**Hand-over after customer visit: seals for KF40 vacuum joints**

The customer builds and services leak detectors and small coating plants. They need a centring seal for KF40 pipe joints: the thing that goes between two flanges, lines them up and makes the joint tight. We expect to sell 20,000 a year.

**What it fits.** Their steel flanges and hinged clamps follow ISO 2861, DN40, and stay as they are. Each flange has a recess 41.2 mm across and 2.5 mm deep. Its face is 55 mm outside, finished to Ra 0.8 µm. The clamps suit flange faces 3.9 mm apart. The pipes are 40 mm inside.

**What it must do**
- Hold 1e-7 mbar, with a leak below 1e-8 Pa·m³/s in a short helium spray test.
- Survive 1 bar above atmosphere when a vent valve sticks.
- Take a 130 °C bake-out. Rooms are 5 to 40 °C.
- Live with air, nitrogen, argon, helium and pump oil vapour. No etch gases.
- Keep the two pipe axes within 0.5 mm.
- Narrow the pipe by no more than 1 mm.
- Seal wholly on the flange faces.
- Survive heavy-handed fitters: an overtightened clamp presses the flanges together with about 2 kN.

**Service.** Joints are opened about monthly, often on vertical pipe with one hand free. It must go in either way round, stay in one piece when handled, and find its place before the sealing surface touches. Whatever wears must be replaceable on site by hand, from common stock, without scrapping the rest. Two sites hold only inch-size spares and want a stopgap from those.

Weight doesn't matter to them. Price does: we should make it for under 3.50 dollars.

**Our side.** We are a vacuum fittings maker with welding, sheet work, machining, rubber and plastics moulding, and a cleaning line. Suppliers cover castings, forgings, sintered parts, plating, seals and stock metal.

The designer's answer:

## What the joint asks for

The flanges fix the gap at 3.9 mm and leave a sealing face from 41.2 to 55 mm across. Three loads matter:

- **Vacuum:** on a seal circle of about 48 mm, air closes the joint with 0.101 MPa × π/4 × 48² = 183 N.
- **Clamp:** 2 kN, so about 2.2 kN with the air load.
- **Overpressure:** 0.1 MPa pushes the seal outwards.

The clamp force varies with the fitter, so it must not set how hard the seal is pressed.

## Sealing and stopping are separate jobs

| Option | Result |
|---|---|
| Soft metal edge seal | 2 kN over a 48 mm circle is 13 N per mm. Such seals need on the order of 100, and are used once. Rejected. |
| Rubber ring on a plain sleeve | The rubber takes the whole clamp force. I estimate 0.5 to 0.9 kN for a proper squeeze, so 2 kN would crush it. Rejected. |
| Rubber bonded to a metal carrier | Cannot come loose, but worn rubber scraps the metal. Rejected. |
| Loose O-ring round a metal ring with a stop | The flanges land on metal, and the rubber is replaced alone. **Chosen.** |

The metal ring is a squat T in section: a thin sleeve with a web round its middle. The web is 3.9 mm thick, and its sides are the shoulders where the flanges land. It is the same on both sides, so it fits either way round.

## Finding the axis without choking the pipe

A cup round the flanges' outside could centre them, but the clamp closes there. The ring therefore centres from inside, with a lip in each recess.

The bore is 40 mm, like the pipe. The lips are 41 mm outside, +0/−0.1, which leaves a wall of 0.5 mm. Play in the recess is 0.2 to 0.3 mm, so two flanges pushed opposite ways stand at most 0.3 mm apart in axis.

Overall height is 8 mm, so each lip is 2.05 mm high and stays 0.45 mm off the recess floor. It stands 4 mm from the middle plane and the fitted rubber 2.47 mm. The lip thus leads by 1.5 mm and enters before the rubber can drag.

The corner between lip and shoulder is R0.1 and ends at 41.2 mm, exactly the recess edge. A larger radius would hold even a centred, sharp-edged flange off its shoulder.

## Choosing the cord and the groove

For about 20% squeeze in a 3.9 mm gap, the cord must be at least 3.9 / 0.8 = 4.9 mm. The standard KF40 O-ring, 42 mm bore × 5 mm cord, fits that and is common stock.

The groove root is 42.9 mm, which stretches the O-ring by 42.9 / 42 − 1 = 2.1%. The cord thins to 5 / √1.021 = 4.95 mm, and the stop then gives (4.95 − 3.9) / 4.95 = 21% squeeze. With the cord at ±0.13 and the web at ±0.05 mm, this runs from 18 to 24%.

The web's rims are 44 mm across, 0.55 mm above the root. To leave, the rubber must stretch by 4.8%, which is easy by hand but does not happen by itself.

The groove is an open arc of R2.7, not a square slot, so it has no corners to hold wash water. The radius also takes the nearest inch spare, 40.64 × 5.33 mm, whose cord is 5.19 mm once fitted. That spare is squeezed by 25% but stretched by 5.6%, over the usual 5%, so it is a stopgap only.

## Overpressure without a third piece

One bar pushes the rubber outwards with about 0.1 × π × 47 × 3.9 = 58 N. With 500 N of squeeze and a friction coefficient of 0.2, the two flange faces hold 200 N, and the cord's own tension helps.

An outer hoop would hold more. But the squeezed rubber reaches about 54.4 mm (same section area, rounded flanks), which leaves 0.3 mm a side inside the flange rim. The hoop would also add cost, so I leave it out.

## Materials under heat, helium and price

For the rubber, 130 °C is too hot for nitrile. EPDM swells in pump oil, and silicone lets helium through. FFKM would do, but costs many times more and is meant for chemistry this customer doesn't have. FKM at 70 Shore A remains.

For the ring, aluminium turns faster, but steel flanges would score it at monthly openings and shed particles into the line. Stainless steel 304 resists that. With no etch gases, 316L would be money for nothing.

Strength under the clamp is ample. Counting only the shoulder with solid metal beneath it, from 41.2 to 42.9 mm across, 2,200 N / 112 mm² = 20 MPa, against a yield of about 205 MPa.

## Making 20,000 a year

| Piece | Material | Process | What it asks of the shape |
|---|---|---|---|
| Centering ring | Stainless steel 304 | Turned from 45 × 38 mm tube, parted off, tumbled, washed for vacuum | Web just under the tube's outside, bore just over its inside; open groove; 0.1 mm chamfers |
| O-ring | FKM | Compression moulded, deflashed by tumbling, post-cured, washed | Plates part in the middle plane, so flash stays off the two sealing bands |

Tube saves boring out a solid bar. Metal injection moulding typically holds about ±0.3%, or ±0.13 mm on the 44 mm web. We need ±0.05 mm, so it would have to be turned anyway.

Bore, lips, shoulders and groove are cut in one chucking, so they run true and the thin ring is never gripped. The parted end touches nothing in the flange. The steel stays bare, as plating could flake.

We could buy the O-rings. Moulding them keeps the compound, post-cure and washing in our own hands, and these decide how much gas the rubber gives off. The price is a tool to pay for. We buy only tube and rubber compound.

## Putting it together

1. Lay the washed ring on a clean bench.
2. Ease the O-ring down a smooth plastic cone, over one lip and rim, into the groove.
3. Check for twist and cuts.
4. Helium-test samples between reference flanges, then bag.

## Check against the brief

| Target | Verdict |
|---|---|
| ISO 2861 DN40 flanges, faces 3.9 mm apart | Met with the ring centred: web 3.9 ± 0.05 mm, lips 41 mm in 41.2 mm. Off centre in a sharp-edged recess: to be tested |
| 1e-7 mbar; leak below 1e-8 Pa·m³/s | To be tested |
| 1 bar overpressure | To be tested; friction looks sufficient |
| 130 °C bake-out, 5 to 40 °C rooms | Met by both materials, rated −5 to 150 °C; room for the hot rubber's bulge in the clamp is to be tested |
| Listed gases and oil vapour | Met by both materials |
| Axes within 0.5 mm | Met: 0.3 mm at worst |
| Pipe narrowed by 1 mm at most | Met: bore 39.95 mm at its lower limit |
| Seal wholly on the faces | Met: sealing bands lie between about 46 and 52 mm across |
| 2 kN clamp | Met with the ring centred: 20 MPa at the shoulder. Off centre on a sharp recess edge: to be tested |
| Either way round, one unit, lips enter first | Met: symmetrical, held by the rims, lead 1.5 mm |
| Hand replacement from common stock | Met: 42 × 5 |
| Inch stopgap | To be tested: it seats, but at 5.6% stretch and bulging just past the flange rim |
| Under 3.50 dollars | Not costed; served by two pieces, tube stock, 304 and no hoop |

**Weak spots**
- The full bore makes the ring thin. Pinched across with 55 N, it sees 55 × 20.7 / π = 362 N·mm on a section modulus of 1.8 mm³, or 200 MPa, and starts to yield. Holding it by the rubber doesn't help, as that passes the force on. This stays open: the sleeve must grow inwards, within the 1 mm by which the pipe may narrow, and the sum be redone for a fitter's grip.
- With cord and web at their limits, the rubber bulges to about 55 mm, level with the flange rim, and further when hot. The inch spare reaches about 55.4 mm, just past it. Both need trying in the clamp. If it touches the rubber, the groove root must go below 42.9 mm, and the web's rims inwards with it, or the groove thins them to an edge. That also lessens the spare's stretch.
- If the ring sits off centre, a sharp recess edge meets the corner radius before the shoulder. It isn't shown that the clamp pushes it back. Unless the customer confirms that the recess edges are broken by 0.1 mm, the corner needs an undercut into the web instead of the radius.
- A long helium soak will show gas passing through the FKM itself.

design.py (build123d, millimetres) builds the pieces and their assembly, and ends with product, the parts list, where each made piece names the folder of its shop programs. Its other words: bodies: what moves as one, the first standing still; joins: how the copies of a body hold; order: each copy with the way it comes from, and how far; part_of: the larger machine; yearly: how many are made in a year; spec: the ratings, loads, sizes and flows of such a product; tolerances: datums, sizes and fits that matter, by piece.

FILE: design.py
"""KF40 centering ring with O-ring: the seal between two ISO 2861 vacuum flanges."""
from build123d import *


# Centering ring
BORE = 40
HEIGHT = 8
LIP_D = 41  # ISO 2861 KF40: enters the flange's recess of 41.2 x 2.5
LIP_UNDER = 0.1  # the lips' tolerance, all below size
TURNED = 0.05  # plus or minus, on bore, web and groove
WEB_T = 3.9  # ISO 2861 KF40: the metal stop between the flange faces
WEB_D = 44
GROOVE_D = 42.9  # at the root, where it stretches the O-ring by 2.1%
GROOVE_R = 2.7  # cradles the cord, or the 5.33 cord of an AS568-326 spare
CORNER_R = 0.1  # lip to shoulder; it ends within the 41.2 recess, so a sharp-edged flange seats flat
EDGE = 0.1  # chamfer on bore, lips and web

# O-ring: the ISO 2861 KF40 size, moulded in FKM 70 Shore A. Stretched onto the groove's root it stands 52.8 across.
# It is drawn free, 52 across, so its stretch shows as 0.45 of interference a side
ORING_BORE = 42
CORD = 5  # 4.95 once stretched; the flanges squeeze it by 21% and spread it to 54, inside their 55

CELSIUS = [-5, 150]  # in service, up to bake-out


def make_centering_ring():
    with BuildPart() as ring:
        with BuildSketch(Plane.XZ) as section:
            with Locations((BORE / 2, 0)):
                # sleeve with a lip at each end
                Rectangle((LIP_D - BORE) / 2, HEIGHT, align=(Align.MIN, Align.CENTER))
                # web
                Rectangle((WEB_D - BORE) / 2, WEB_T, align=(Align.MIN, Align.CENTER))
            # edges of bore, lips and web
            bottom, *_, top = section.vertices().group_by(Axis.Y)
            rims = section.vertices().group_by(Axis.X)[-1]
            chamfer(bottom + top + rims, EDGE)
            # corners between lips and shoulders
            shoulders = section.edges().filter_by(Axis.X).group_by(Axis.X)[-1]
            fillet(shoulders.vertices().group_by(Axis.X)[0], CORNER_R)
            # groove for the O-ring
            with Locations((GROOVE_D / 2 + GROOVE_R, 0)):
                Circle(GROOVE_R, mode=Mode.SUBTRACT)
        revolve(axis=Axis.Z)
    return ring.part


def make_o_ring():
    with BuildPart() as o_ring:
        Torus((ORING_BORE + CORD) / 2, CORD / 2)
    return o_ring.part


if __name__ == "__main__":
    assembly = Compound(children=[
        Location((0, 0, HEIGHT / 2)) * make_centering_ring(),  # Centering ring-1
        Location((0, 0, HEIGHT / 2)) * make_o_ring(),  # O-ring-1
    ])

product = {
    "name": "KF40 centering ring with O-ring",
    "yearly": 20000,
    "part_of": "KF40 vacuum flange joint",
    "pieces": {
        "Centering ring": {"folder": "centering_ring", "material": "stainless steel 304", "finish": "stainless steel"},
        "O-ring": {"folder": "o_ring", "material": "rubber FKM", "finish": "black rubber"},
    },
    "bodies": {"ring": ["Centering ring-1", "O-ring-1"]},
    "joins": [["O-ring-1", "Centering ring-1", "snap"]],  # stretched over a rim into the groove
    "order": [{"put": ["Centering ring-1"]}, {"put": ["O-ring-1"], "from": [0, 0, 1], "travel": HEIGHT}],
    "tolerances": {"Centering ring": {
        "general": "ISO 2768-mK",
        "note": f"O-ring groove R{GROOVE_R}: root {GROOVE_D} +/-{TURNED}, Ra 0.8, checked on the profile projector",
        "datums": [[(LIP_D + WEB_D) / 4, 0, -WEB_T / 2], [LIP_D / 2, 0, -(HEIGHT + WEB_T) / 4]],
        "features": [
            *[{"at": [LIP_D / 2, 0, side * (HEIGHT + WEB_T) / 4], "size": [-LIP_UNDER, 0], "ra": 0.8} for side in (1, -1)],
            {"at": [(LIP_D + WEB_D) / 4, 0, WEB_T / 2], "place": TURNED},
            {"at": [BORE / 2, 0, 0], "size": [-TURNED, TURNED], "ra": 0.8},
            # the groove's rims
            *[{"at": [WEB_D / 2, 0, side * (WEB_T / 2 - 2 * EDGE)], "size": [-TURNED, TURNED]} for side in (1, -1)],
        ],
    }},
    "spec": {
        "mates": [["Centering ring-1", "KF40 ring", [0, 0, (HEIGHT + side * WEB_T) / 2], [0, 0, side]] for side in (1, -1)],
        "size": [ORING_BORE + 2 * CORD, ORING_BORE + 2 * CORD, HEIGHT],
        "vacuum": ["Centering ring-1", "O-ring-1"],
        "wetted": ["Centering ring-1", "O-ring-1"],
        "meets": ["air", "N2", "Ar", "He"],
        "mbar": 1e-8,
        "bar": 1.5,  # overpressure inside the clamped joint
        "bake_c": CELSIUS[1],
        "range_c": CELSIUS,
        "celsius": CELSIUS,
        "grams": 14,  # steel 9, FKM 5
    },
}
